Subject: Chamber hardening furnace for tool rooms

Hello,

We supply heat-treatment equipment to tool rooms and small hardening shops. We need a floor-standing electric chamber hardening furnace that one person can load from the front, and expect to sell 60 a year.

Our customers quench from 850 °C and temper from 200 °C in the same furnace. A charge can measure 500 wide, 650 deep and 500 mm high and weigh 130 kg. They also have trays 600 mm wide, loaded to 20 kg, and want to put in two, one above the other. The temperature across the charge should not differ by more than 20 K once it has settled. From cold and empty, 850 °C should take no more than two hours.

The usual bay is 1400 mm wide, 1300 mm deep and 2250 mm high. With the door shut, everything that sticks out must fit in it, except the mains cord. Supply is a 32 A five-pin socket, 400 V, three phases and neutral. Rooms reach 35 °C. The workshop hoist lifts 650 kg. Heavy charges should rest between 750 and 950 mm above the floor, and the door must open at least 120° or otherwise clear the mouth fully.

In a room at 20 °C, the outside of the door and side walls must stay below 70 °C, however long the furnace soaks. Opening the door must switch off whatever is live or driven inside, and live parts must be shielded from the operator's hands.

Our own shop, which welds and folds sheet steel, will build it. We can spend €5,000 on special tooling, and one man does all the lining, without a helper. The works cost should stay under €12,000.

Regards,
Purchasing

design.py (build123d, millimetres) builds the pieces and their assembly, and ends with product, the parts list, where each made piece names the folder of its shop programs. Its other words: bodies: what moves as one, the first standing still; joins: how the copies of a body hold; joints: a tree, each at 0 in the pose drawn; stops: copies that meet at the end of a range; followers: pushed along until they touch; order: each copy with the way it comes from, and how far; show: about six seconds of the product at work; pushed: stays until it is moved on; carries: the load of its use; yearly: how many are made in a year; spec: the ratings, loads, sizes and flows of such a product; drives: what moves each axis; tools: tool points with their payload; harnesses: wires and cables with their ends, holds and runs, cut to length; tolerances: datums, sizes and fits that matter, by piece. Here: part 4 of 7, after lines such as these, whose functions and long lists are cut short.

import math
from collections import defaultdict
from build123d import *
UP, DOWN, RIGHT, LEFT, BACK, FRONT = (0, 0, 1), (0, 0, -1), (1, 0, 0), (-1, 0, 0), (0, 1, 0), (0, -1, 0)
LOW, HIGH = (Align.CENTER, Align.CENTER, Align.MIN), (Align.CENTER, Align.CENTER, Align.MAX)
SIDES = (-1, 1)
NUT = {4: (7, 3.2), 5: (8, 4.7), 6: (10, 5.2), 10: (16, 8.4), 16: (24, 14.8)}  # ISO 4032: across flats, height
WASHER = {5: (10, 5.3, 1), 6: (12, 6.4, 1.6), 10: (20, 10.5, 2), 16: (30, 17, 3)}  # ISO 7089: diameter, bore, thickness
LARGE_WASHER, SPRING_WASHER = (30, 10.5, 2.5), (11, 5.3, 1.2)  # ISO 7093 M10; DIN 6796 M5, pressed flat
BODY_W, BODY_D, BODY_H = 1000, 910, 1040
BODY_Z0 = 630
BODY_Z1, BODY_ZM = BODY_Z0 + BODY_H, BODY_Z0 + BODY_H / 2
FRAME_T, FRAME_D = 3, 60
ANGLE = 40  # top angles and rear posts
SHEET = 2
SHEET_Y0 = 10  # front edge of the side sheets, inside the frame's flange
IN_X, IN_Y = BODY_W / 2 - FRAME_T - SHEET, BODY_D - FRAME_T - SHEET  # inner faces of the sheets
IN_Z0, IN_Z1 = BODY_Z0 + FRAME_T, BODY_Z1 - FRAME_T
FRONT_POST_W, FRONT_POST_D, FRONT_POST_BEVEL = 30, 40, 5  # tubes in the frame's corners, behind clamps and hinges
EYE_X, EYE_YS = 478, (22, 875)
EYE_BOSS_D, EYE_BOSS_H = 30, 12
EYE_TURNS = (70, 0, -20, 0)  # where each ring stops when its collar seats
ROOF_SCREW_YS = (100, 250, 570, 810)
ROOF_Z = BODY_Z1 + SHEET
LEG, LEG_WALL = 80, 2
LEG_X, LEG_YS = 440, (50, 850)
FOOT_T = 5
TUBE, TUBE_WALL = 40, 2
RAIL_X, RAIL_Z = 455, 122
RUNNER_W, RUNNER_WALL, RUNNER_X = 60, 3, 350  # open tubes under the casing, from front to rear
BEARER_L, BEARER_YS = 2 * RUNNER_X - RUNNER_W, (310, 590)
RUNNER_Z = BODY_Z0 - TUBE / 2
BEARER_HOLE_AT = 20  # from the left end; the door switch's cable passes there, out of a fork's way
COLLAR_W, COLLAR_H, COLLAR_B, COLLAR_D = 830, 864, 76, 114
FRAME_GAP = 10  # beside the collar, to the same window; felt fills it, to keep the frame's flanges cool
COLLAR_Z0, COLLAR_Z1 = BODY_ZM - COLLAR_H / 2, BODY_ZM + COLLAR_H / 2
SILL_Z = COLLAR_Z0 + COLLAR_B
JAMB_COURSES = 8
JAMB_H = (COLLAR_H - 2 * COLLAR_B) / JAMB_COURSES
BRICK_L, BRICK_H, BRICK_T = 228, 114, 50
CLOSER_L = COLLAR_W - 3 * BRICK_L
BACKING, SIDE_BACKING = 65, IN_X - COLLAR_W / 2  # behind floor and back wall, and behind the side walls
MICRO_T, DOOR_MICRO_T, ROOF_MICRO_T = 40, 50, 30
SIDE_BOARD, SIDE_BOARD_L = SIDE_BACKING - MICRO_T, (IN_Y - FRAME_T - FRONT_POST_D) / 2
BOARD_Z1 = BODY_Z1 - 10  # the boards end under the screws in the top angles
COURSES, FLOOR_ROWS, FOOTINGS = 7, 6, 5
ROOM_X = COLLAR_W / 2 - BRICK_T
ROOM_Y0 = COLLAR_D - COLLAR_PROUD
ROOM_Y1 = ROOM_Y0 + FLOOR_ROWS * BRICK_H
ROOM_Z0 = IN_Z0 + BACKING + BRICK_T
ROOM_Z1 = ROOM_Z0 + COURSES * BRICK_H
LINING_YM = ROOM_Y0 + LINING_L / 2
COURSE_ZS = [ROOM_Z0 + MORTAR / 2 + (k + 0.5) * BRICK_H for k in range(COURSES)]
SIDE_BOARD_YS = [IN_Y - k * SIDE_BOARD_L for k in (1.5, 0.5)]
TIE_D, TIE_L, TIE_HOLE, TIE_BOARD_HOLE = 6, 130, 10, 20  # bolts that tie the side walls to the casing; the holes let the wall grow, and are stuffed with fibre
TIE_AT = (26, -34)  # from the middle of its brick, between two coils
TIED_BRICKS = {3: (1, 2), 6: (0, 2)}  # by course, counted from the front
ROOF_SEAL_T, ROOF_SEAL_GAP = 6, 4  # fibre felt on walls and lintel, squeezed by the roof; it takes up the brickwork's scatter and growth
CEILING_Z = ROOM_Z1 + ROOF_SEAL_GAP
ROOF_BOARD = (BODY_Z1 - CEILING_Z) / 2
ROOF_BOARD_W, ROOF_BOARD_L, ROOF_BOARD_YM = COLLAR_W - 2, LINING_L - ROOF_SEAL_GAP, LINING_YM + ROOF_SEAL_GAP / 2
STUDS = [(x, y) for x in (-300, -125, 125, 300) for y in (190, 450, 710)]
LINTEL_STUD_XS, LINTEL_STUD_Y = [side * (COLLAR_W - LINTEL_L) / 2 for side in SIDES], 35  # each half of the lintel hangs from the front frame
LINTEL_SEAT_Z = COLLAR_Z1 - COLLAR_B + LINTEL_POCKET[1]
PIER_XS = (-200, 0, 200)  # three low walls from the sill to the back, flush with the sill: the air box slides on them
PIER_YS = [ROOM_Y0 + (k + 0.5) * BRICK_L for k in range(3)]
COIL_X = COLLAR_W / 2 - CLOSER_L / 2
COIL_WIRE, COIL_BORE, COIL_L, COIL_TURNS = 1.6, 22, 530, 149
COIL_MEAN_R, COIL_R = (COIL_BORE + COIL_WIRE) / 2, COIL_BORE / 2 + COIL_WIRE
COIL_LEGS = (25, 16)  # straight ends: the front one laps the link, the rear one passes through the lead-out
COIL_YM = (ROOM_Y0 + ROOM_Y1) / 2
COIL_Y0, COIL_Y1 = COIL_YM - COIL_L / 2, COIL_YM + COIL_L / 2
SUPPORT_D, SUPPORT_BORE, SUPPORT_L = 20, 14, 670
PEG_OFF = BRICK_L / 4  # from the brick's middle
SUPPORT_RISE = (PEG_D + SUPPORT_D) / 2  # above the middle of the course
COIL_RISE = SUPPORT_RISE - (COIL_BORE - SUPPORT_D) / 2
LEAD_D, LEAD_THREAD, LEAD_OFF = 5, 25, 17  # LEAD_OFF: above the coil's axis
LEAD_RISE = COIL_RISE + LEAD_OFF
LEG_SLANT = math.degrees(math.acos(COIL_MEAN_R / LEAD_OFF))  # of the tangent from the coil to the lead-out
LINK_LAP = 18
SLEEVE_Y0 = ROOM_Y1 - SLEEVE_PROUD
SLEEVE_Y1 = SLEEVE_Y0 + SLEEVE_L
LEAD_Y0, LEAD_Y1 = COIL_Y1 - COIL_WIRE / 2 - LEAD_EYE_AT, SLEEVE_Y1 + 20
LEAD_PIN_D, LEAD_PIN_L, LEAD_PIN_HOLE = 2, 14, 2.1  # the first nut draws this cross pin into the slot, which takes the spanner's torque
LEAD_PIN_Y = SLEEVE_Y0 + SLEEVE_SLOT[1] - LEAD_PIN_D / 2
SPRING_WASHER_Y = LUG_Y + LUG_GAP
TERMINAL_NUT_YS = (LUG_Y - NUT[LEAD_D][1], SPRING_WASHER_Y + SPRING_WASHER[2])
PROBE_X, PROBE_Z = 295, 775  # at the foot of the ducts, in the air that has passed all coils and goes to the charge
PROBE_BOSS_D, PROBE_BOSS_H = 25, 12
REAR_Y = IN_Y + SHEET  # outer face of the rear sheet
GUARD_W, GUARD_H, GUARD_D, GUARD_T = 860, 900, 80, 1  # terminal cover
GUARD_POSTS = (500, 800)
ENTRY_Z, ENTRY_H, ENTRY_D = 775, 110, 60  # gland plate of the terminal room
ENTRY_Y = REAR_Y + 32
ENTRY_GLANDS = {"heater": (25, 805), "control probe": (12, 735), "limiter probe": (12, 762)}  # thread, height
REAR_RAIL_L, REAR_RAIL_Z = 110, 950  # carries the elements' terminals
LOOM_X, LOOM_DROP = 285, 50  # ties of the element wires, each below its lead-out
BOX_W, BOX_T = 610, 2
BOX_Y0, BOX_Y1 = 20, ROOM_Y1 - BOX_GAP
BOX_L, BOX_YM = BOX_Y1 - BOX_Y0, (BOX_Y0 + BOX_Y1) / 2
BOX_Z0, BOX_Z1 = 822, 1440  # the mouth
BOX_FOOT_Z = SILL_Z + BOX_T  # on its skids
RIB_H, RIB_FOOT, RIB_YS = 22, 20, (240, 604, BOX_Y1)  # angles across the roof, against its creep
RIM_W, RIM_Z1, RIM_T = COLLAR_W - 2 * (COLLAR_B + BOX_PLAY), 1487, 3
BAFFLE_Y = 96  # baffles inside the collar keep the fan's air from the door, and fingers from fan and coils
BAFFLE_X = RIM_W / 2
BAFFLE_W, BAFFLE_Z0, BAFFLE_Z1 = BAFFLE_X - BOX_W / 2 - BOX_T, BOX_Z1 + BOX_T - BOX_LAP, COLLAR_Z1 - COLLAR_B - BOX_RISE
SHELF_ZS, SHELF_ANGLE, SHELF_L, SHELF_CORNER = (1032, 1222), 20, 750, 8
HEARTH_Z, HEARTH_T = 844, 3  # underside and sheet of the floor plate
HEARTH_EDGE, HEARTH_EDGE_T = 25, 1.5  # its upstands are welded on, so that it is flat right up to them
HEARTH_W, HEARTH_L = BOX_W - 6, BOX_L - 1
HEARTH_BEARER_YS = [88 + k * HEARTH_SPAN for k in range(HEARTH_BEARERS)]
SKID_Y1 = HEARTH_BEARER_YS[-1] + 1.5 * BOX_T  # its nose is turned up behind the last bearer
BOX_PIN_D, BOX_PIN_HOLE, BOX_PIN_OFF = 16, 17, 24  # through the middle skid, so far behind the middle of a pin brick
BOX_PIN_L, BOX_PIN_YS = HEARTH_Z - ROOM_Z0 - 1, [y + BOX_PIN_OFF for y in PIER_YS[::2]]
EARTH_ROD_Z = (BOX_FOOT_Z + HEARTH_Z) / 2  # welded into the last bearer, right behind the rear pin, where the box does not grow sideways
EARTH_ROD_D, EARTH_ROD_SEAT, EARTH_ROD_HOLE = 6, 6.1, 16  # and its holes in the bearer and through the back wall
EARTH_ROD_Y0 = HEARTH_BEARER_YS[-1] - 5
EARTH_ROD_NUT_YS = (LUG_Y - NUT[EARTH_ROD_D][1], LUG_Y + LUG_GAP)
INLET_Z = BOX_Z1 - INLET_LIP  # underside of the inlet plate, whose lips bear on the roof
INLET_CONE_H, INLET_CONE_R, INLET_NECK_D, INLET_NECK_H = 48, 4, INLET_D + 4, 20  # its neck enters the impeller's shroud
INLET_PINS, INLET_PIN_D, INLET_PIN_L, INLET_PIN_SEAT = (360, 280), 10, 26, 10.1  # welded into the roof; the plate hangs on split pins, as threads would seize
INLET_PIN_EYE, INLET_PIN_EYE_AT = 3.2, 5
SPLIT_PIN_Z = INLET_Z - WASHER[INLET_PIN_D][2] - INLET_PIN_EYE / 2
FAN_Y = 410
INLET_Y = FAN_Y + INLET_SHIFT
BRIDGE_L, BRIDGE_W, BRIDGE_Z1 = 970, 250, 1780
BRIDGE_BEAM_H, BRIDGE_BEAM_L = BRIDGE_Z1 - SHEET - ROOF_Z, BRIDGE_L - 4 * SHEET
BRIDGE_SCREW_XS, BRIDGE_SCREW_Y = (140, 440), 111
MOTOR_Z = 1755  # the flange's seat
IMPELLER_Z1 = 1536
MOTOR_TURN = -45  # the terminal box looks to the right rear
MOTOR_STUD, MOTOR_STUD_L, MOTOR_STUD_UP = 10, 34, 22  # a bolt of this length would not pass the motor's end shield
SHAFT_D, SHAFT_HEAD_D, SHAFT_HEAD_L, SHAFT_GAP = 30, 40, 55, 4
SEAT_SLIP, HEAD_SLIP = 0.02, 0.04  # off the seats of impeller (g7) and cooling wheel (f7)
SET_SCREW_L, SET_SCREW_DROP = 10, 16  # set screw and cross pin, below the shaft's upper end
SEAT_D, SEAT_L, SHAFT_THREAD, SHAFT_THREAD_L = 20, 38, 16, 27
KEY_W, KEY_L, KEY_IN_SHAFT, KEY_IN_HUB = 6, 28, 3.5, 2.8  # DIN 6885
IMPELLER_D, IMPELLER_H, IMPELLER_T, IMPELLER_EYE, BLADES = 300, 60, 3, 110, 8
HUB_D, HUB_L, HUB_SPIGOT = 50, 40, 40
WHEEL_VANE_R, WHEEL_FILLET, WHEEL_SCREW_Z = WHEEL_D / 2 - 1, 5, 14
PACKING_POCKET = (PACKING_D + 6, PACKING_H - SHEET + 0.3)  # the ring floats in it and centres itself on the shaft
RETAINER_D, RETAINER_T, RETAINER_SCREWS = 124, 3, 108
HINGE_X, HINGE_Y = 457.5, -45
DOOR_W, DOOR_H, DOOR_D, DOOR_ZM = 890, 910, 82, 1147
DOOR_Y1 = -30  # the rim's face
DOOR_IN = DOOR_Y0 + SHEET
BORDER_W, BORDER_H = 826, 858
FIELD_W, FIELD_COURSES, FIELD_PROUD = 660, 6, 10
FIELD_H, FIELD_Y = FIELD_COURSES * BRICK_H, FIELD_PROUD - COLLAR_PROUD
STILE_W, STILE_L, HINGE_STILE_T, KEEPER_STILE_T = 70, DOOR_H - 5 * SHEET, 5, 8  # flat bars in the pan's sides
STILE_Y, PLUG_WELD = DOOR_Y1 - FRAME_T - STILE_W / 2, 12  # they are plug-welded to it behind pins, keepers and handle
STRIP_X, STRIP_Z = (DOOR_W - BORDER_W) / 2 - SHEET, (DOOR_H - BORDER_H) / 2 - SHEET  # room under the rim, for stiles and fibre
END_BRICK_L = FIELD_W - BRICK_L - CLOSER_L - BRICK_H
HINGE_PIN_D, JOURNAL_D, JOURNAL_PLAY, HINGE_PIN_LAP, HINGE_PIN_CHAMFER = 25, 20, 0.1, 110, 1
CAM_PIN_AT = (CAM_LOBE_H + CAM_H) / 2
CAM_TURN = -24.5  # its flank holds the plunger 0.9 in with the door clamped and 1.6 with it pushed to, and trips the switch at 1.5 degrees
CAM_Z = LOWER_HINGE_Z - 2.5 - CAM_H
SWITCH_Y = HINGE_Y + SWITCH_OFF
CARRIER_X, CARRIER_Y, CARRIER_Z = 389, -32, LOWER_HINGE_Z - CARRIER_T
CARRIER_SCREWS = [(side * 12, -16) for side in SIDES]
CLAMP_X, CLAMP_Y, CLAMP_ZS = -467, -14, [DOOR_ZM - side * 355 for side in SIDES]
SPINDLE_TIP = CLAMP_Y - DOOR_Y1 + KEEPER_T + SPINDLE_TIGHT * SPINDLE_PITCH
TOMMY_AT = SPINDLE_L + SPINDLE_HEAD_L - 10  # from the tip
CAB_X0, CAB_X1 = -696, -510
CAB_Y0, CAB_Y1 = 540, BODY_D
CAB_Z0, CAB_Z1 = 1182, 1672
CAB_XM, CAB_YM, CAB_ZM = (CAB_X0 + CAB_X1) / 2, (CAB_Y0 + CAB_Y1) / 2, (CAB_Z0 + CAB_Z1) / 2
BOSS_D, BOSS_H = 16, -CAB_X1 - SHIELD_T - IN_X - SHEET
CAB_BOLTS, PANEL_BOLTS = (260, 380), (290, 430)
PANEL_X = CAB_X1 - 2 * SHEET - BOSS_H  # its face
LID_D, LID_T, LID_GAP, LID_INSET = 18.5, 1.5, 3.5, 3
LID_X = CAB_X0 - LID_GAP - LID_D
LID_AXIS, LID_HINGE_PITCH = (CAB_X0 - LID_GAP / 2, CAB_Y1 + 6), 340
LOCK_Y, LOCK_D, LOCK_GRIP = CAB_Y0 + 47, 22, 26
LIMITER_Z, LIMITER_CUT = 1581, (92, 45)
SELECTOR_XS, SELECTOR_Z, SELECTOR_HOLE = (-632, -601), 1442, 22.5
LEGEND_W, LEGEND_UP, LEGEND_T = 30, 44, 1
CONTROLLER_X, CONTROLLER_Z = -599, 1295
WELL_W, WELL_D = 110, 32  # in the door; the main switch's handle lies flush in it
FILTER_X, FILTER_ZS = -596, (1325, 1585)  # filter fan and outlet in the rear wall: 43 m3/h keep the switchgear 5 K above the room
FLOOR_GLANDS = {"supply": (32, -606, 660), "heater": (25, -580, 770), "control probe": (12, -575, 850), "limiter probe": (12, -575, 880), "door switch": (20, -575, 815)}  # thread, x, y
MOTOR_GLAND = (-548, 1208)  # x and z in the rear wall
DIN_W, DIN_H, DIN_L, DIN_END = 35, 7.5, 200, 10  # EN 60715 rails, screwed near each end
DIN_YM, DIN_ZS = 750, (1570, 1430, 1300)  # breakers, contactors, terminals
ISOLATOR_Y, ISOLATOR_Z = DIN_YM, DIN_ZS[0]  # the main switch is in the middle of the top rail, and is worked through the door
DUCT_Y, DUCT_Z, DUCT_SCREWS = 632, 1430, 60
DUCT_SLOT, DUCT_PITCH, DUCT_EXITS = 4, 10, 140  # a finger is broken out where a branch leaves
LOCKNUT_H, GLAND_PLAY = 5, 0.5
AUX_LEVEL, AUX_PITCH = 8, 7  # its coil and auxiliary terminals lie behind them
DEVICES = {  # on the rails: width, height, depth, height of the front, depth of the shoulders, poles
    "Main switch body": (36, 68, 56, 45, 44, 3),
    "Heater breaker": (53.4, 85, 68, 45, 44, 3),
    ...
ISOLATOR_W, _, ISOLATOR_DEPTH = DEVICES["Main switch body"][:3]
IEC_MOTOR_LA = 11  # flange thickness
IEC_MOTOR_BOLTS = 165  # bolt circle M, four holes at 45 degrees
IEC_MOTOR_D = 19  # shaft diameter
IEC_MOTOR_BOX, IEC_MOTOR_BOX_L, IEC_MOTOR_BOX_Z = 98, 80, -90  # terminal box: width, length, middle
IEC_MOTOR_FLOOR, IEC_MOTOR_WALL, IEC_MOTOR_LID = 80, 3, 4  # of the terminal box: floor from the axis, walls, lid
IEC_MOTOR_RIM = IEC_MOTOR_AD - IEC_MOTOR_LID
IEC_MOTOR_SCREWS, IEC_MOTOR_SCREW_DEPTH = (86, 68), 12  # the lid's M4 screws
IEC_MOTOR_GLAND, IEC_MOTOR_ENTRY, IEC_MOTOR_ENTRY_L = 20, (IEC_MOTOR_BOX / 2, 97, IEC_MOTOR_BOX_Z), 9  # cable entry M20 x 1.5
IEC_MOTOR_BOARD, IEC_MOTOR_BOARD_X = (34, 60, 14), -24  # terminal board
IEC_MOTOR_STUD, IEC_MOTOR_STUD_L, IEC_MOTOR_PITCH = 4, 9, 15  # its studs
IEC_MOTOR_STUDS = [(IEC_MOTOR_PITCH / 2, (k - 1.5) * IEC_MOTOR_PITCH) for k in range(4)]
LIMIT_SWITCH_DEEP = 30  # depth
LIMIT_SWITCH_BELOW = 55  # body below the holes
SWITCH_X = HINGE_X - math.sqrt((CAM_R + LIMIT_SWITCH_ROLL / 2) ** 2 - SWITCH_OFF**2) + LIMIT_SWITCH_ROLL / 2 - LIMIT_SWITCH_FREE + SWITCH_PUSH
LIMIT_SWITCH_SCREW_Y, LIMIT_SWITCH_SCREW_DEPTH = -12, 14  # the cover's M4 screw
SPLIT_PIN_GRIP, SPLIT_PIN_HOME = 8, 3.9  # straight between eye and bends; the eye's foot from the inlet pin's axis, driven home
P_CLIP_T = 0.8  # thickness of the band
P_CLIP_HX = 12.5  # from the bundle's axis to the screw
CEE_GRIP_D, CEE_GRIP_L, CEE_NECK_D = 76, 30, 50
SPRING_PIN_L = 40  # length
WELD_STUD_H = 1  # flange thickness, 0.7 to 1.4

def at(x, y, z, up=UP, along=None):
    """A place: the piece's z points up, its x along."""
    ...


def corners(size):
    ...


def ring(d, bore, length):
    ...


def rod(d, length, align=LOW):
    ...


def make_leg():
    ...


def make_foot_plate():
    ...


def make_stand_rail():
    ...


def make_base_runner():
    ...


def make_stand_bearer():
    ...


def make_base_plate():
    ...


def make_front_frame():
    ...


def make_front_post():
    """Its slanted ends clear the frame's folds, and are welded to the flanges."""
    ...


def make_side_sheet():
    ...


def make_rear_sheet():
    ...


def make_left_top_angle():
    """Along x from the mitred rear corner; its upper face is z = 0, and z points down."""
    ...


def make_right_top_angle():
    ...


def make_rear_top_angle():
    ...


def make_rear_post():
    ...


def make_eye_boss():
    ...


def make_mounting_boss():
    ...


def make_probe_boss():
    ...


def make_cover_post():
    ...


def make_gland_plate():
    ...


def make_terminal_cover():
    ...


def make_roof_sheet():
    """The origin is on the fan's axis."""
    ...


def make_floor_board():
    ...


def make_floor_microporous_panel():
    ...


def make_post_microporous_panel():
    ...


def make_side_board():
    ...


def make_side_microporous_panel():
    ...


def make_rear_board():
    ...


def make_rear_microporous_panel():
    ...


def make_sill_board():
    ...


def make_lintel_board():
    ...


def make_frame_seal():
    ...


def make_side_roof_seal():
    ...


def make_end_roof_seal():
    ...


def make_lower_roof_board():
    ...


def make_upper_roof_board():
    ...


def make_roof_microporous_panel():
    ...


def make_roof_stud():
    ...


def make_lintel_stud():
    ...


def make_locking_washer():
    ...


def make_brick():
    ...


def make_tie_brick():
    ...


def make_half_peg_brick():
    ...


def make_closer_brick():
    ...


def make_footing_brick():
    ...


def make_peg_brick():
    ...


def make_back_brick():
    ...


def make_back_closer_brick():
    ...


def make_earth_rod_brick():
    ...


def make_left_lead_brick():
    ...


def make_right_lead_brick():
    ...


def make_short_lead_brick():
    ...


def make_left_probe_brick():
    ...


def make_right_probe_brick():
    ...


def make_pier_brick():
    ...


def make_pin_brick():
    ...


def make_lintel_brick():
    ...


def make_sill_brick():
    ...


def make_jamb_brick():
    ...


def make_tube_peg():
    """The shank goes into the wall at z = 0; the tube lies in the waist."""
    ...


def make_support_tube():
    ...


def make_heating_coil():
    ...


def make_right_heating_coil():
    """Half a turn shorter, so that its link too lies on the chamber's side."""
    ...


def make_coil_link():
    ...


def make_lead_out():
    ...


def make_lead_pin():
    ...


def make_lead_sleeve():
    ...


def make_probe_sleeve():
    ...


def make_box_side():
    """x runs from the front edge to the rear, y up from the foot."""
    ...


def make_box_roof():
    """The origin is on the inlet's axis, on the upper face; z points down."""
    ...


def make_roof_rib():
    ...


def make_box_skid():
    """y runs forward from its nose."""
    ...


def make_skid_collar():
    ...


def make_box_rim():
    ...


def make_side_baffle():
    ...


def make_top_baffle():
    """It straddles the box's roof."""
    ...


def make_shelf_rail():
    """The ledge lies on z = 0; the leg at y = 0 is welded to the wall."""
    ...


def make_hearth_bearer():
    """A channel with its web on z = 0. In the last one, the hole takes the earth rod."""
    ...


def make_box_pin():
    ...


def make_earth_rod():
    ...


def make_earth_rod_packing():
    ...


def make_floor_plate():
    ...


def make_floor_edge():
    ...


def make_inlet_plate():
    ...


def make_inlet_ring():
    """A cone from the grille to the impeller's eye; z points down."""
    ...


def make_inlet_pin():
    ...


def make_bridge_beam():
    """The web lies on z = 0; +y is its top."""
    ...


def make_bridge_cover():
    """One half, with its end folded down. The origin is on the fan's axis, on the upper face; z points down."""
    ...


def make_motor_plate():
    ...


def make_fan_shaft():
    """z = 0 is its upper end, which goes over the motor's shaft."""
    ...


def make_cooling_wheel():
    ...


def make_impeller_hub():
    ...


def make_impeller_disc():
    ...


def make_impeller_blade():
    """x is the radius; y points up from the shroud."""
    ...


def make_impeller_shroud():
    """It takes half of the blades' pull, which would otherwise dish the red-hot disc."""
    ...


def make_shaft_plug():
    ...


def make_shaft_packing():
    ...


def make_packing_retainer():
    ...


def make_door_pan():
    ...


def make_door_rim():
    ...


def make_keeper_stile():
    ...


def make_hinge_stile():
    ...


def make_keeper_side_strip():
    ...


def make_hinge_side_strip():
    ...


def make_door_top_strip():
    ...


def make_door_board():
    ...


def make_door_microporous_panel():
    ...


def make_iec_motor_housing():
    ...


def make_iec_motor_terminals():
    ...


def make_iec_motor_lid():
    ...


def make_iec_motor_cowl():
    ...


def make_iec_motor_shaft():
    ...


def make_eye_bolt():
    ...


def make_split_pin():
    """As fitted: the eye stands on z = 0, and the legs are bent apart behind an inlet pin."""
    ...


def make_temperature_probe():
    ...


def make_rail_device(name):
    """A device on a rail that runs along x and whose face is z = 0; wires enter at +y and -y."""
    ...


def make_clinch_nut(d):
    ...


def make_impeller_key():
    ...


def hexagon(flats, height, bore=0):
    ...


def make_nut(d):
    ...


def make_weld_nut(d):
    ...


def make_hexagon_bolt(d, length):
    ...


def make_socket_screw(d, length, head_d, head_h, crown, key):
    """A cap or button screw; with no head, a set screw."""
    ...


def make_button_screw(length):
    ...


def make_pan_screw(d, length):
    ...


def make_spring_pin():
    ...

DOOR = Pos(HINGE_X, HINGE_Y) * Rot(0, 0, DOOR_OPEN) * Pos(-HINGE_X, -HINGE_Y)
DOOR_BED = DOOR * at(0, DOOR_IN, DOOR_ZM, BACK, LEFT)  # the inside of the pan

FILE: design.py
DOOR_BACKING = DOOR_BED * Pos(0, 0, DOOR_MICRO_T)
FAN = Pos(0, FAN_Y, MOTOR_Z) * Rot(0, 0, MOTOR_TURN)
MOTOR = FAN * Rot(0, 180, 0)
MOTOR_STUDS = Pos(0, FAN_Y, MOTOR_Z) * PolarLocations(IEC_MOTOR_BOLTS / 2, 4)
MOTOR_RIM = at(0, IEC_MOTOR_RIM, IEC_MOTOR_BOX_Z, BACK)  # of the terminal box, on the motor
MOTOR_BOARD = MOTOR * at(IEC_MOTOR_BOARD_X, IEC_MOTOR_FLOOR + IEC_MOTOR_BOARD[2], IEC_MOTOR_BOX_Z, BACK)
IMPELLER = FAN * Pos(0, 0, IMPELLER_Z1 - MOTOR_Z)
SHAFT = FAN * Pos(0, 0, -SHAFT_GAP)
WHEEL = SHAFT * Pos(0, 0, -SHAFT_HEAD_L)
CAM = DOOR * Pos(HINGE_X, HINGE_Y, CAM_Z) * Rot(0, 0, CAM_TURN)
CAM_PIN = CAM * at(SPRING_PIN_L / 2, 0, CAM_PIN_AT, RIGHT)
CARRIER = Pos(CARRIER_X, CARRIER_Y, CARRIER_Z)
CARRIER_SEATS = [CARRIER * at(x, y, 0, DOWN) for x, y in CARRIER_SCREWS]
SWITCH = at(SWITCH_X, SWITCH_Y, CARRIER_Z, DOWN, BACK)
CLAMPS = [Pos(CLAMP_X, CLAMP_Y, z) for z in CLAMP_ZS]
TOMMY_WAYS = (UP, BACK)  # from the ball to the head
SPINDLES = [clamp * at(-SPINDLE_TIP, 0, 0, LEFT, way) for clamp, way in zip(CLAMPS, TOMMY_WAYS)]
TOMMIES = [spindle * at(0, 0, TOMMY_AT, RIGHT) for spindle in SPINDLES]
LIMITER = at(CAB_XM, CAB_Y0, LIMITER_Z, FRONT)
SELECTORS = [at(x, CAB_Y0 - LEGEND_T, SELECTOR_Z, FRONT) for x in SELECTOR_XS]
CONTROLLER = at(CONTROLLER_X, CAB_Y0, CONTROLLER_Z, FRONT)
ISOLATOR = at(LID_X + WELL_D, ISOLATOR_Y, ISOLATOR_Z, LEFT, FRONT)  # the floor of the well
FILTERS = [at(FILTER_X, CAB_Y1, z, BACK, LEFT) for z in FILTER_ZS]
INLET_SEATS = [Pos(x, INLET_Y + y) for x, y in corners(INLET_PINS)]
MAINS_PLUG = at(-770, 900, CEE_GRIP_D / 2, BACK, UP)  # on the floor
DUCT = at(PANEL_X, DUCT_Y, DUCT_Z, LEFT)
REAR_RAIL = at(0, REAR_Y + BOSS_H, REAR_RAIL_Z, BACK)
REAR_RAIL_ENDS = [REAR_RAIL * Pos(side * (REAR_RAIL_L / 2 - DIN_END), 0) for side in SIDES]
LOCK = at(LID_X, LOCK_Y, CAB_ZM, LEFT, FRONT)
LID_HINGES = [Pos(*LID_AXIS, CAB_ZM + side * LID_HINGE_PITCH / 2) for side in SIDES]
COILS = [(side * COIL_X, z) for side in SIDES for z in COURSE_ZS[:-1]]
LINKS = [Pos(side * (COIL_X - COIL_R - LEAD_D / 2), COIL_Y0 + COIL_WIRE / 2, z + COIL_RISE - side * (COIL_LEGS[0] - LINK_LAP / 2) - LINK_LAP / 2) for side in SIDES for z in COURSE_ZS[:-1:2]]
LEG_WAY = (math.cos(math.radians(LEG_SLANT)), 0, math.sin(math.radians(LEG_SLANT)))  # of a coil's rear end
PEG_YS = (ROOM_Y0 + BRICK_L / 2 - PEG_OFF, ROOM_Y1 - BRICK_L / 2 + PEG_OFF)
WASHER_SEATS = [(x, y, CEILING_Z) for x, y in STUDS] + [(x, LINTEL_STUD_Y, LINTEL_SEAT_Z) for x in LINTEL_STUD_XS]
ROOF_SCREWS = [Pos(side * EYE_X, y, ROOF_Z) for side in SIDES for y in ROOF_SCREW_YS]
BRIDGE_SCREWS = [Pos(u * x, FAN_Y + v * BRIDGE_SCREW_Y, BRIDGE_Z1) for v in SIDES for u in SIDES for x in BRIDGE_SCREW_XS]
EYES = [(side * EYE_X, y) for y in EYE_YS for side in SIDES]
POSTS = [(u, BODY_ZM + v) for u, v in corners(GUARD_POSTS)]
CAB_MOUNTS = [(CAB_YM + u, CAB_ZM + v) for u, v in corners(CAB_BOLTS)]
PANEL_MOUNTS = [(CAB_YM + u, CAB_ZM + v) for u, v in corners(PANEL_BOLTS)]

PLACES = defaultdict(list)  # of the pieces that are laid in rows, by name


def lay(name, place):
    PLACES[name].append(place)
    return f"{name}-{len(PLACES[name])}"


def place_of(copy):
    name, number = copy.rsplit("-", 1)
    return PLACES[name][int(number) - 1]


def nearest(copies, *point):
    return min(copies, key=lambda copy: (place_of(copy).position - Vector(point)).length)


def row(start, items):
    """Lays (name, length) or (name, length, turn) end to end along x from start, and gives the copies."""
    copies, run = [], 0
    for name, length, *turn in items:
        copies.append(lay(name, start * Pos(run + length / 2, 0) * Rot(0, 0, sum(turn))))
        run += length
    return copies


def side_course(k):
    if k == COURSES - 1:
        bricks = [("Brick", BRICK_L)] * 3
    elif k % 2:
        bricks = [("Half peg brick", BRICK_H), ("Brick", BRICK_L), ("Brick", BRICK_L), ("Half peg brick", BRICK_H)]
    else:
        bricks = [("Peg brick", BRICK_L, 180), ("Brick", BRICK_L), ("Peg brick", BRICK_L)]
    return [("Tie brick", BRICK_L) if n in TIED_BRICKS.get(k, ()) else brick for n, brick in enumerate(bricks)]


def back_course(k):
    plain, short = ("Back brick", BRICK_L), ("Short lead brick", CLOSER_L)
    if k == 0:
        return [("Left probe brick", BRICK_L), ("Earth rod brick", BRICK_L), plain, ("Right probe brick", CLOSER_L)]
    if k == COURSES - 1:
        return [plain, plain, plain, ("Back closer brick", CLOSER_L)]
    return [short, plain, plain, ("Right lead brick", BRICK_L)] if k % 2 else [("Left lead brick", BRICK_L), plain, plain, short]


def door_course(k):
    anchored = k in (1, FIELD_COURSES - 2)
    bricks = [("Door end brick", END_BRICK_L), ("Anchor brick" if anchored else "Door brick", BRICK_L, 180 * (k % 2)), ("Door closer brick", CLOSER_L), ("Door half brick", BRICK_H)]
    return bricks[:: (-1) ** k]


FLOOR_LAID = [row(Pos(-COLLAR_W / 2, ROOM_Y0 + (k + 0.5) * BRICK_H, IN_Z0 + BACKING), ([("Brick", BRICK_L)] * 3 + [("Closer brick", CLOSER_L)])[:: (-1) ** k]) for k in range(FLOOR_ROWS)]
FLOOR_LAID.append(row(Pos(-COLLAR_W / 2, ROOM_Y1 + BRICK_T / 2, IN_Z0 + BACKING), [("Footing brick", COLLAR_W / FOOTINGS)] * FOOTINGS))
BACK_LAID = [row(at(-COLLAR_W / 2, ROOM_Y1 + BRICK_T, z, FRONT), back_course(k)) for k, z in enumerate(COURSE_ZS)]
LEFT_LAID = [row(at(-COLLAR_W / 2, ROOM_Y0, z, RIGHT), side_course(k)) for k, z in enumerate(COURSE_ZS)]
RIGHT_LAID = [row(at(ROOM_X, ROOM_Y0, z, RIGHT), side_course(k)) for k, z in enumerate(COURSE_ZS)]
DOOR_LAID = [row(DOOR_BED * Pos(-FIELD_W / 2, (k + 0.5) * BRICK_H - FIELD_H / 2, FIELD_Y - BRICK_T - DOOR_IN), door_course(k)) for k in range(FIELD_COURSES)]
PIERS = [lay("Pin brick" if x == 0 and y + BOX_PIN_OFF in BOX_PIN_YS else "Pier brick", at(x, y, ROOM_Z0, UP, BACK)) for x in PIER_XS for y in PIER_YS]
TIE_POINTS = [(brick.position.Y + TIE_AT[0], brick.position.Z + TIE_AT[1]) for brick in PLACES["Tie brick"] if brick.position.X < 0]
BOARD_TIES = [(y - SIDE_BOARD_YS[0], z - IN_Z0) for y, z in TIE_POINTS if y < IN_Y - SIDE_BOARD_L]
TIE_SEATS = [at(side * ROOM_X, y, z, (-side, 0, 0)) for side in SIDES for y, z in TIE_POINTS]  # on the hot face


def railed(rail, start, *names, stop="End stop"):
    """A row of devices between two end stops, from start along the rail."""
    return row(rail * Pos(start, 0, DIN_H), [(name, DEVICES[name][0]) for name in (stop, *names, stop)])

RAILS = [at(PANEL_X, DIN_YM, z, LEFT) for z in DIN_ZS]
THREE_PHASES = ["Power terminal"] * 3
BREAKERS = railed(RAILS[0], -ISOLATOR_W / 2 - DEVICES["Heater breaker"][0] - 2 * DEVICES["End stop"][0], "Heater breaker", "End stop", "Main switch body", "Control breaker", "Motor breaker")
CONTACTORS = railed(RAILS[1], -87, "Safety contactor") + railed(RAILS[1], -23, "Heater contactor", "Fan contactor")
TERMINALS = railed(
    RAILS[2],
    -87,
    *["Earth terminal", *THREE_PHASES, "Neutral terminal"],  # supply
    *["End stop", *THREE_PHASES, "Earth terminal"],  # heaters, which have no neutral
    *["Small terminal"] * 2 + ["Small earth terminal"],  # door switch
    *["Small terminal"] * 3 + ["Small earth terminal"],  # motor
)
SUPPLY_PE, *SUPPLY_LS, SUPPLY_N = TERMINALS[1:6]
*HEATER_LS, HEATER_PE = TERMINALS[7:11]
SWITCH_TERMINALS, MOTOR_TERMINALS = TERMINALS[11:14], TERMINALS[14:18]
REAR_TERMINALS = railed(REAR_RAIL, -26.75, *["Ceramic terminal"] * 3, stop="Steel end stop")
REAR_LS = REAR_TERMINALS[1:4]

# Cable entries: kind, thread, place on the outer face, wall, way out. Those of the warm terminal room are brass.
ENTRIES = {
    **{f"box {name}": ("Gland", d, at(x, y, CAB_Z0, DOWN), SHEET, DOWN) for name, (d, x, y) in FLOOR_GLANDS.items()},
    "box motor": ("Gland", 20, at(MOTOR_GLAND[0], CAB_Y1, MOTOR_GLAND[1], BACK), SHEET, BACK),
    **{f"rear {name}": ("Brass gland", d, at(-GUARD_W / 2, ENTRY_Y, z, LEFT), FRAME_T, LEFT) for name, (d, z) in ENTRY_GLANDS.items()},
}
GLANDS = {name: (lay(f"{kind} M{d}", place), lay(f"{kind} nut M{d}", place * Pos(0, 0, -wall - LOCKNUT_H))) for name, (kind, d, place, wall, _) in ENTRIES.items()}
SWITCH_ENTRY = at(0, -LIMIT_SWITCH_BELOW, LIMIT_SWITCH_DEEP / 2, FRONT)
SWITCH_SCREW = Pos(0, LIMIT_SWITCH_SCREW_Y, LIMIT_SWITCH_DEEP)
SWITCH_GLAND = lay("Gland M20", SWITCH * SWITCH_ENTRY)
MOTOR_BOX_GLAND = lay("Gland M20", MOTOR * at(*IEC_MOTOR_ENTRY, RIGHT))

# What holds the cables: the copy that carries each, and its place. A cable runs along the place's y.
POST_X = ANGLE / 2 - BODY_W / 2
GROMMET_X = BEARER_HOLE_AT - BEARER_L / 2
GROMMETS = [at(GROMMET_X, y + side * TUBE / 2, RUNNER_Z, (0, side, 0)) for y in BEARER_YS for side in SIDES]
CLIPS = [
    ("Bridge beam-2", at(-160, FAN_Y + BRIDGE_W / 2, 1750, BACK, (1, 0, -1))),  # motor cable
    ("Roof sheet-1", at(-410, 780, ROOF_Z)),
    *[("Rear post-1", at(POST_X, BODY_D, z, BACK)) for z in (1510, 1365)],
    ("Base runner-2", at(BEARER_L / 2, 80, RUNNER_Z + 6, LEFT, UP)),  # door switch cable
    *[("Stand bearer-1", at(x, BEARER_YS[0] - TUBE / 2, RUNNER_Z + 6, FRONT, UP)) for x in (200, -80)],
    *[("Base runner-1", at(-BEARER_L / 2, y, RUNNER_Z + 6, RIGHT, UP)) for y in (450, 840)],
    ("Rear post-1", at(POST_X, BODY_D, 700, BACK, (-1, 0, -1))),
]
EARTHS = {
    "casing": ("Rear sheet-1", at(110, REAR_Y, 772, BACK)),
    "box": ("Control box shell-1", at(-625, CAB_Y1 - SHEET, 1470, FRONT)),
    "hinge side": ("Control box shell-1", at(-672, CAB_Y1 - SHEET, 1240, FRONT)),
    "box door": ("Control box door-1", at(LID_X + LID_T, 870, 1550, RIGHT)),
    "air box": ("Rear sheet-1", at(80, REAR_Y, 900, BACK)),
    "under cover": ("Rear sheet-1", at(-70, REAR_Y, 1300, BACK)),
    "cover": ("Terminal cover-1", at(70, REAR_Y + GUARD_D - GUARD_T, 1300, FRONT)),
}
STUD_SEATS = [*CLIPS, *EARTHS.values()]
CLIP_PLACES = [stud * Pos(-P_CLIP_HX, 0, WELD_STUD_H) for _, stud in CLIPS]
CLIP_GRIP, LUG_T, EARTH_WASHER_T = 2 * P_CLIP_T + 0.2, 1, 0.6
BRANCH_X, BRANCH_ZS = PANEL_X - DIN_H - AUX_LEVEL, (DUCT_Z + DUCT_EXITS / 2, DUCT_Z - DUCT_EXITS / 2)
LOOM_TIES = [[lay("Tie cradle", at(side * LOOM_X, REAR_Y, z + LEAD_RISE - LOOM_DROP, BACK, LEFT)) for z in COURSE_ZS[1:-1]] for side in SIDES]
CONTROL_TIES = [lay("Tie cradle", at(x, REAR_Y, 722, BACK, DOWN)) for x in (170, 0, -170)]
FLOOR_TIES = [lay("Tie mount", at(x, y, CAB_Z0 + SHEET, UP, LEFT)) for x, y in ((-660, 690), (-682, 760), (-660, 780), (-682, 650))]
WALL_TIES = [lay("Tie mount", at(-672, CAB_Y0 + SHEET, z, BACK, LEFT)) for z in (1290, 1450)]
HINGE_TIES = [lay("Tie mount", EARTHS[name][1] * Pos(0, way * 50)) for name, way in (("hinge side", 1), ("box door", -1))]


def spread(piece, places):
    return [place * piece for place in places]


def side_layers(x):
    return [at(side * x, y, IN_Z0, UP, way) for y, way in zip(SIDE_BOARD_YS, (RIGHT, LEFT)) for side in SIDES]


def devices(name):
    return spread(make_rail_device(name), PLACES[name])


if __name__ == "__main__":
    assembly = Compound(children=[
        *spread(make_leg(), [Pos(side * LEG_X, y, FOOT_T) for side in SIDES for y in LEG_YS]),  # Leg
        *spread(make_foot_plate(), [Pos(side * LEG_X, y) for side in SIDES for y in LEG_YS]),  # Foot plate
        *spread(make_stand_rail(), [at(side * RAIL_X, LEG_YS[0] + LEG / 2, RAIL_Z, BACK) for side in SIDES]),  # Stand rail
        *spread(make_base_runner(), [at(side * RUNNER_X, 0, RUNNER_Z, BACK) for side in SIDES]),  # Base runner
        *spread(make_stand_bearer(), [at(-BEARER_L / 2, y, RUNNER_Z, RIGHT) for y in BEARER_YS]),  # Stand bearer
        Pos(0, (FRAME_D + BODY_D) / 2, BODY_Z0) * make_base_plate(),  # Base plate-1
        at(0, 0, BODY_ZM, BACK, LEFT) * make_front_frame(),  # Front frame-1
        *spread(make_front_post(), [Pos(side * (IN_X - FRONT_POST_W / 2), FRAME_T + FRONT_POST_D / 2, BODY_ZM) for side in SIDES]),  # Front post
        *spread(make_side_sheet(), [at(side * IN_X, (SHEET_Y0 + REAR_Y) / 2, BODY_ZM, (side, 0, 0)) for side in SIDES]),  # Side sheet
        at(0, REAR_Y, BODY_ZM, FRONT) * make_rear_sheet(),  # Rear sheet-1
        *spread(make_rear_post(), [at(-BODY_W / 2, BODY_D, IN_Z0, UP, FRONT), at(BODY_W / 2, BODY_D, IN_Z0, UP, LEFT)]),  # Rear post
        at(-BODY_W / 2, BODY_D, BODY_Z1, DOWN, BACK) * make_left_top_angle(),  # Left top angle-1
        at(BODY_W / 2, BODY_D, BODY_Z1, DOWN, FRONT) * make_right_top_angle(),  # Right top angle-1
        at(0, BODY_D, BODY_Z1, DOWN) * make_rear_top_angle(),  # Rear top angle-1
        *spread(make_eye_boss(), [Pos(x, y, BODY_Z1) for x, y in EYES]),  # Eye boss
        *spread(make_eye_bolt(), [Pos(x, y, BODY_Z1 + EYE_BOSS_H) * Rot(0, 0, turn) for (x, y), turn in zip(EYES, EYE_TURNS)]),  # Eye bolt
        *spread(make_mounting_boss(), [at(-IN_X - SHEET, y, z, LEFT) for y, z in CAB_MOUNTS] + [at(CAB_X1 - SHEET, y, z, LEFT) for y, z in PANEL_MOUNTS] + [end * Pos(0, 0, -BOSS_H) for end in REAR_RAIL_ENDS] + [seat * Pos(0, 0, ROOM_X - IN_X) for seat in TIE_SEATS]),  # Mounting boss
        *spread(make_probe_boss(), [at(side * PROBE_X, REAR_Y, PROBE_Z, BACK) for side in SIDES]),  # Probe boss
        *spread(make_cover_post(), [at(x, REAR_Y, z, BACK) for x, z in POSTS]),  # Cover post
        at(-GUARD_W / 2, REAR_Y + ENTRY_D / 2, ENTRY_Z, RIGHT) * make_gland_plate(),  # Gland plate-1
        at(0, REAR_Y + GUARD_D, BODY_ZM, FRONT) * make_terminal_cover(),  # Terminal cover-1
        Pos(0, FAN_Y, BODY_Z1) * make_roof_sheet(),  # Roof sheet-1
        *spread(roof_screw := make_button_screw(10), ROOF_SCREWS),  # Roof screw
        *spread(make_weld_nut(5), [screw * at(0, 0, -SHEET - FRAME_T, DOWN) for screw in ROOF_SCREWS + BRIDGE_SCREWS]),  # Weld nut
        *spread(cover_screw := make_button_screw(8), [at(x, REAR_Y + GUARD_D, z, BACK) for x, z in POSTS]),  # Cover screw
        Pos(0, LINING_YM, IN_Z0) * make_floor_microporous_panel(),  # Floor microporous panel-1
        Pos(0, LINING_YM, IN_Z0 + MICRO_T) * make_floor_board(),  # Floor board-1
        *spread(make_post_microporous_panel(), [Pos(side * (IN_X - (SIDE_BACKING + FRONT_POST_W) / 2), FRAME_T + FRONT_POST_D / 2, IN_Z0 + FRAME_T) for side in SIDES]),  # Post microporous panel
        *spread(make_frame_seal(), [at(side * (COLLAR_W + FRAME_GAP) / 2, FRAME_T, BODY_ZM, FRONT) for side in SIDES]),  # Frame seal
        *spread(make_side_microporous_panel(), side_layers(IN_X - MICRO_T / 2)),  # Side microporous panel
        *spread(make_side_board(), side_layers((COLLAR_W + SIDE_BOARD) / 2)),  # Side board
        at(0, IN_Y, (IN_Z0 + BOARD_Z1) / 2, FRONT) * make_rear_microporous_panel(),  # Rear microporous panel-1
        at(0, IN_Y - MICRO_T, (IN_Z0 + BOARD_Z1) / 2, FRONT) * make_rear_board(),  # Rear board-1
        Pos(0, (FRAME_T + ROOM_Y0) / 2, IN_Z0) * make_sill_board(),  # Sill board-1
        Pos(0, (FRAME_T + ROOM_Y0) / 2, COLLAR_Z1) * make_lintel_board(),  # Lintel board-1
        *spread(make_side_roof_seal(), [Pos(side * (ROOM_X + BRICK_T / 2), COIL_YM, ROOM_Z1) for side in SIDES]),  # Side roof seal
        *spread(make_end_roof_seal(), [Pos(0, ROOM_Y1 + BRICK_T / 2, ROOM_Z1), at(0, ROOM_Y0, ROOM_Z1 + ROOF_SEAL_T + BRICK_T / 2, BACK)]),  # End roof seal
        Pos(0, ROOF_BOARD_YM, CEILING_Z) * make_lower_roof_board(),  # Lower roof board-1
        Pos(0, ROOF_BOARD_YM, CEILING_Z + ROOF_BOARD) * make_upper_roof_board(),  # Upper roof board-1
        Pos(0, ROOF_BOARD_YM, BODY_Z1 - ROOF_MICRO_T) * make_roof_microporous_panel(),  # Roof microporous panel-1
        *spread(make_roof_stud(), [Pos(x, y, ROOF_Z) for x, y in STUDS]),  # Roof stud
        *spread(make_lintel_stud(), [Pos(x, LINTEL_STUD_Y, BODY_Z1) for x in LINTEL_STUD_XS]),  # Lintel stud
        *spread(make_locking_washer(), [Pos(x, y, z - SHEET) for x, y, z in WASHER_SEATS] + TIE_SEATS),  # Locking washer
        *spread(make_hexagon_bolt(TIE_D, TIE_L), [seat * Pos(0, 0, SHEET) for seat in TIE_SEATS]),  # Wall bolt
        *spread(make_brick(), PLACES["Brick"]),  # Brick
        *spread(make_tie_brick(), PLACES["Tie brick"]),  # Tie brick
        *spread(make_closer_brick(), PLACES["Closer brick"]),  # Closer brick
        *spread(make_footing_brick(), PLACES["Footing brick"]),  # Footing brick
        *spread(make_peg_brick(), PLACES["Peg brick"]),  # Peg brick
        *spread(make_half_peg_brick(), PLACES["Half peg brick"]),  # Half peg brick
        *spread(make_back_brick(), PLACES["Back brick"]),  # Back brick
        *spread(make_back_closer_brick(), PLACES["Back closer brick"]),  # Back closer brick
        *spread(make_earth_rod_brick(), PLACES["Earth rod brick"]),  # Earth rod brick
        *spread(make_left_lead_brick(), PLACES["Left lead brick"]),  # Left lead brick
        *spread(make_right_lead_brick(), PLACES["Right lead brick"]),  # Right lead brick
        *spread(make_short_lead_brick(), PLACES["Short lead brick"]),  # Short lead brick
        *spread(make_left_probe_brick(), PLACES["Left probe brick"]),  # Left probe brick
        *spread(make_right_probe_brick(), PLACES["Right probe brick"]),  # Right probe brick
        *spread(make_pier_brick(), PLACES["Pier brick"]),  # Pier brick
        *spread(make_pin_brick(), PLACES["Pin brick"]),  # Pin brick
        *spread(make_sill_brick(), [at(x, ROOM_Y0, SILL_Z - COLLAR_B / 2, FRONT) for x in LINTEL_STUD_XS]),  # Sill brick
        *spread(make_jamb_brick(), [at(side * (COLLAR_W - COLLAR_B) / 2, ROOM_Y0, SILL_Z + (k + 0.5) * JAMB_H, FRONT) for side in SIDES for k in range(JAMB_COURSES)]),  # Jamb brick
        *spread(make_lintel_brick(), [at(x, ROOM_Y0, COLLAR_Z1 - COLLAR_B / 2, FRONT) for x in LINTEL_STUD_XS]),  # Lintel brick
        *spread(make_tube_peg(), [at(side * ROOM_X, y, z, (-side, 0, 0)) for side in SIDES for z in COURSE_ZS[:-1] for y in PEG_YS]),  # Tube peg
        *spread(make_support_tube(), [at(x, COIL_YM - SUPPORT_L / 2, z + SUPPORT_RISE, BACK) for x, z in COILS]),  # Support tube
        *spread(make_heating_coil(), [at(x, COIL_Y0, z + COIL_RISE, BACK) for x, z in COILS if x < 0]),  # Heating coil
        *spread(make_right_heating_coil(), [at(x, COIL_Y0, z + COIL_RISE, BACK) for x, z in COILS if x > 0]),  # Right heating coil
        *spread(make_coil_link(), LINKS),  # Coil link
        *spread(make_lead_out(), [at(x, LEAD_Y0, z + LEAD_RISE, BACK, LEG_WAY) for x, z in COILS]),  # Lead-out
        *spread(make_lead_pin(), [at(x, LEAD_PIN_Y, z + LEAD_RISE, LEG_WAY) * Pos(0, 0, -LEAD_PIN_L / 2) for x, z in COILS]),  # Lead pin
        *spread(make_lead_sleeve(), [at(x, SLEEVE_Y0, z + LEAD_RISE, BACK, LEG_WAY) for x, z in COILS]),  # Lead sleeve
        *spread(ring(*WASHER[LEAD_D]), [at(x, SLEEVE_Y1, z + LEAD_RISE, BACK) for x, z in COILS]),  # Terminal washer
        *spread(ring(*SPRING_WASHER), [at(x, SPRING_WASHER_Y, z + LEAD_RISE, BACK) for x, z in COILS]),  # Conical washer
        *spread(make_nut(LEAD_D), [at(x, y, z + LEAD_RISE, BACK) for y in TERMINAL_NUT_YS for x, z in COILS]),  # Terminal nut
        *spread(make_probe_sleeve(), [at(side * PROBE_X, ROOM_Y1, PROBE_Z, BACK) for side in SIDES]),  # Probe sleeve
        *spread(make_temperature_probe(), [at(side * PROBE_X, REAR_Y + PROBE_BOSS_H, PROBE_Z, BACK) for side in SIDES]),  # Thermocouple
        at(0, BOX_Y0, BOX_FOOT_Z, FRONT) * make_box_rim(),  # Air box rim-1
        *spread(make_box_side(), [at(side * (BOX_W + BOX_T) / 2 - BOX_T / 2, BOX_Y0, BOX_FOOT_Z, RIGHT) for side in SIDES]),  # Air box side
        at(0, INLET_Y, BOX_Z1 + BOX_T, DOWN, LEFT) * make_box_roof(),  # Air box roof-1
        *spread(make_roof_rib(), [at(0, y, BOX_Z1 + BOX_T, UP, LEFT) for y in RIB_YS]),  # Roof rib
        *spread(make_side_baffle(), [at(side * (BAFFLE_X - BAFFLE_W / 2), BAFFLE_Y, (BOX_FOOT_Z + BAFFLE_Z0) / 2, FRONT) for side in SIDES]),  # Side baffle
        at(0, BAFFLE_Y, BAFFLE_Z0, FRONT) * make_top_baffle(),  # Top baffle-1
        *spread(make_shelf_rail(), [at(side * BOX_W / 2, BOX_YM, z - RIM_T, UP, (0, side, 0)) for side in SIDES for z in SHELF_ZS]),  # Shelf rail
        *spread(make_hearth_bearer(), [at(0, y + BOX_T / 2, (BOX_FOOT_Z + HEARTH_Z) / 2, FRONT) for y in HEARTH_BEARER_YS]),  # Hearth bearer
        *spread(make_box_skid(), [at(x, SKID_Y1, SILL_Z, UP, LEFT) for x in PIER_XS]),  # Air box skid
        Pos(0, BOX_PIN_YS[1], BOX_FOOT_Z) * make_skid_collar(),  # Skid collar-1
        *spread(make_box_pin(), [Pos(0, y, ROOM_Z0) for y in BOX_PIN_YS]),  # Air box pin
        at(0, EARTH_ROD_Y0, EARTH_ROD_Z, BACK) * make_earth_rod(),  # Earth rod-1
        at(0, IN_Y, EARTH_ROD_Z, FRONT) * make_earth_rod_packing(),  # Earth rod packing-1
        *spread(make_nut(EARTH_ROD_D), [at(0, y, EARTH_ROD_Z, BACK) for y in EARTH_ROD_NUT_YS]),  # Earth rod nut
        Pos(0, BOX_YM, HEARTH_Z) * make_floor_plate(),  # Floor plate-1
        *spread(make_floor_edge(), [at(side * HEARTH_W / 2, BOX_YM, HEARTH_Z + HEARTH_EDGE / 2, (side, 0, 0)) for side in SIDES]),  # Floor edge
        Pos(0, INLET_Y, INLET_Z) * make_inlet_plate(),  # Inlet plate-1
        at(0, INLET_Y, INLET_Z + BOX_T + INLET_CONE_H, DOWN) * make_inlet_ring(),  # Inlet ring-1
        *spread(make_inlet_pin(), [seat * at(0, 0, SPLIT_PIN_Z - INLET_PIN_EYE_AT, UP, FRONT) for seat in INLET_SEATS]),  # Inlet pin
        *spread(ring(*WASHER[INLET_PIN_D]), [seat * at(0, 0, INLET_Z, DOWN) for seat in INLET_SEATS]),  # Inlet washer
        *spread(make_split_pin(), [seat * at(0, -SPLIT_PIN_HOME, SPLIT_PIN_Z, FRONT) for seat in INLET_SEATS]),  # Split pin
        *spread(make_bridge_beam(), [at(0, FAN_Y + side * BRIDGE_W / 2, ROOF_Z + BRIDGE_BEAM_H / 2, (0, -side, 0), (side, 0, 0)) for side in SIDES]),  # Bridge beam
        *spread(make_bridge_cover(), [at(0, FAN_Y, BRIDGE_Z1, DOWN, (side, 0, 0)) for side in SIDES]),  # Bridge cover
        *spread(roof_screw, BRIDGE_SCREWS),  # Bridge screw
        Pos(0, FAN_Y, MOTOR_Z) * make_motor_plate(),  # Motor plate-1
        MOTOR * make_iec_motor_housing(),  # Fan motor housing-1
        MOTOR * make_iec_motor_cowl(),  # Fan motor cowl-1
        MOTOR * make_iec_motor_shaft(),  # Fan motor shaft-1
        MOTOR_BOARD * make_iec_motor_terminals(),  # Fan motor terminals-1
        *spread(make_nut(IEC_MOTOR_STUD), [MOTOR_BOARD * Pos(x, y, LUG_T) for x, y in IEC_MOTOR_STUDS]),  # Lug nut
        MOTOR * MOTOR_RIM * make_iec_motor_lid(),  # Terminal box lid-1
        *spread(lid_screw := make_pan_screw(4, 12), [MOTOR * MOTOR_RIM * Pos(x, y, IEC_MOTOR_LID) for x, y in corners(IEC_MOTOR_SCREWS)]),  # Lid screw
        *spread(rod(MOTOR_STUD, MOTOR_STUD_L, HIGH), [seat * Pos(0, 0, MOTOR_STUD_UP) for seat in MOTOR_STUDS]),  # Motor stud
        *spread(ring(*WASHER[MOTOR_STUD]), [seat * Pos(0, 0, IEC_MOTOR_LA) for seat in MOTOR_STUDS]),  # Motor washer
        *spread(make_nut(MOTOR_STUD), [seat * Pos(0, 0, IEC_MOTOR_LA + WASHER[MOTOR_STUD][2]) for seat in MOTOR_STUDS]),  # Motor nut
        SHAFT * make_fan_shaft(),  # Fan shaft-1
        WHEEL * make_cooling_wheel(),  # Cooling wheel-1
        SHAFT * at(SPRING_PIN_L / 2, 0, -SET_SCREW_DROP, RIGHT) * make_spring_pin(),  # Fan shaft pin-1
        SHAFT * at(0, -IEC_MOTOR_D / 2 - SET_SCREW_L, -SET_SCREW_DROP, FRONT) * (set_screw := make_socket_screw(6, SET_SCREW_L, 0, 0, 0, 3)),  # Set screw-1
        WHEEL * at((SHAFT_HEAD_D - HEAD_SLIP) / 2 + SET_SCREW_L, 0, WHEEL_SCREW_Z, RIGHT) * set_screw,  # Set screw-2
        CAM * at(0, -(JOURNAL_D - JOURNAL_PLAY) / 2 - SET_SCREW_L, CAM_PIN_AT, FRONT) * set_screw,  # Set screw-3
        IMPELLER * make_impeller_hub(),  # Impeller hub-1
        IMPELLER * Pos(0, 0, -IMPELLER_T) * make_impeller_disc(),  # Impeller disc-1
        *spread(make_impeller_blade(), [IMPELLER * spoke * at(0, IMPELLER_T / 2, IMPELLER_T - IMPELLER_H, FRONT) for spoke in PolarLocations(0, BLADES)]),  # Impeller blade
        IMPELLER * Pos(0, 0, -IMPELLER_H) * make_impeller_shroud(),  # Impeller shroud-1
        IMPELLER * at(0, SEAT_D / 2 - KEY_IN_SHAFT, -HUB_L / 2, BACK, UP) * make_impeller_key(),  # Impeller key-1
        IMPELLER * at(0, 0, -HUB_L, DOWN) * ring(*WASHER[SHAFT_THREAD]),  # Impeller washer-1
        IMPELLER * at(0, 0, -HUB_L - 3, DOWN) * make_nut(SHAFT_THREAD),  # Impeller nut-1
        IMPELLER * at(0, 0, -HUB_L - 3 - NUT[SHAFT_THREAD][1], DOWN) * hexagon(NUT[SHAFT_THREAD][0], 8, SHAFT_THREAD),  # Impeller lock nut-1
        Pos(0, FAN_Y, BODY_Z1) * make_shaft_plug(),  # Shaft plug-1
        Pos(0, FAN_Y, BODY_Z1 - PACKING_POCKET[1]) * make_shaft_packing(),  # Shaft packing-1
        Pos(0, FAN_Y, ROOF_Z) * make_packing_retainer(),  # Packing retainer-1

        *spread(make_clinch_nut(4), at(0, FAN_Y, BODY_Z1, DOWN) * PolarLocations(RETAINER_SCREWS / 2, 3)),  # Retainer nut
        *spread(make_socket_screw(4, 8, 7, 4, 0.4, 3), Pos(0, FAN_Y, ROOF_Z + RETAINER_T) * PolarLocations(RETAINER_SCREWS / 2, 3)),  # Retainer screw
        DOOR_BED * Pos(0, 0, -SHEET) * make_door_pan(),  # Door pan-1
        DOOR * at(0, DOOR_Y1, DOOR_ZM, FRONT) * make_door_rim(),  # Door rim-1
        DOOR * at(SHEET - DOOR_W / 2, STILE_Y, DOOR_ZM, RIGHT, DOWN) * make_keeper_stile(),  # Keeper stile-1
        DOOR * at(DOOR_W / 2 - SHEET, STILE_Y, DOOR_ZM, LEFT, UP) * make_hinge_stile(),  # Hinge stile-1
        DOOR_BED * at((BORDER_W + STRIP_X - KEEPER_STILE_T) / 2, 0, 0, UP, BACK) * make_keeper_side_strip(),  # Keeper side strip-1
        DOOR_BED * at(-(BORDER_W + STRIP_X - HINGE_STILE_T) / 2, 0, 0, UP, BACK) * make_hinge_side_strip(),  # Hinge side strip-1
        *spread(make_door_top_strip(), [DOOR_BED * at(0, side * (BORDER_H + STRIP_Z) / 2, 0, UP, (-side, 0, 0)) for side in SIDES]),  # Door top strip
        DOOR_BED * make_door_microporous_panel(),  # Door microporous panel-1
        DOOR_BACKING * make_door_board(),  # Door board-1
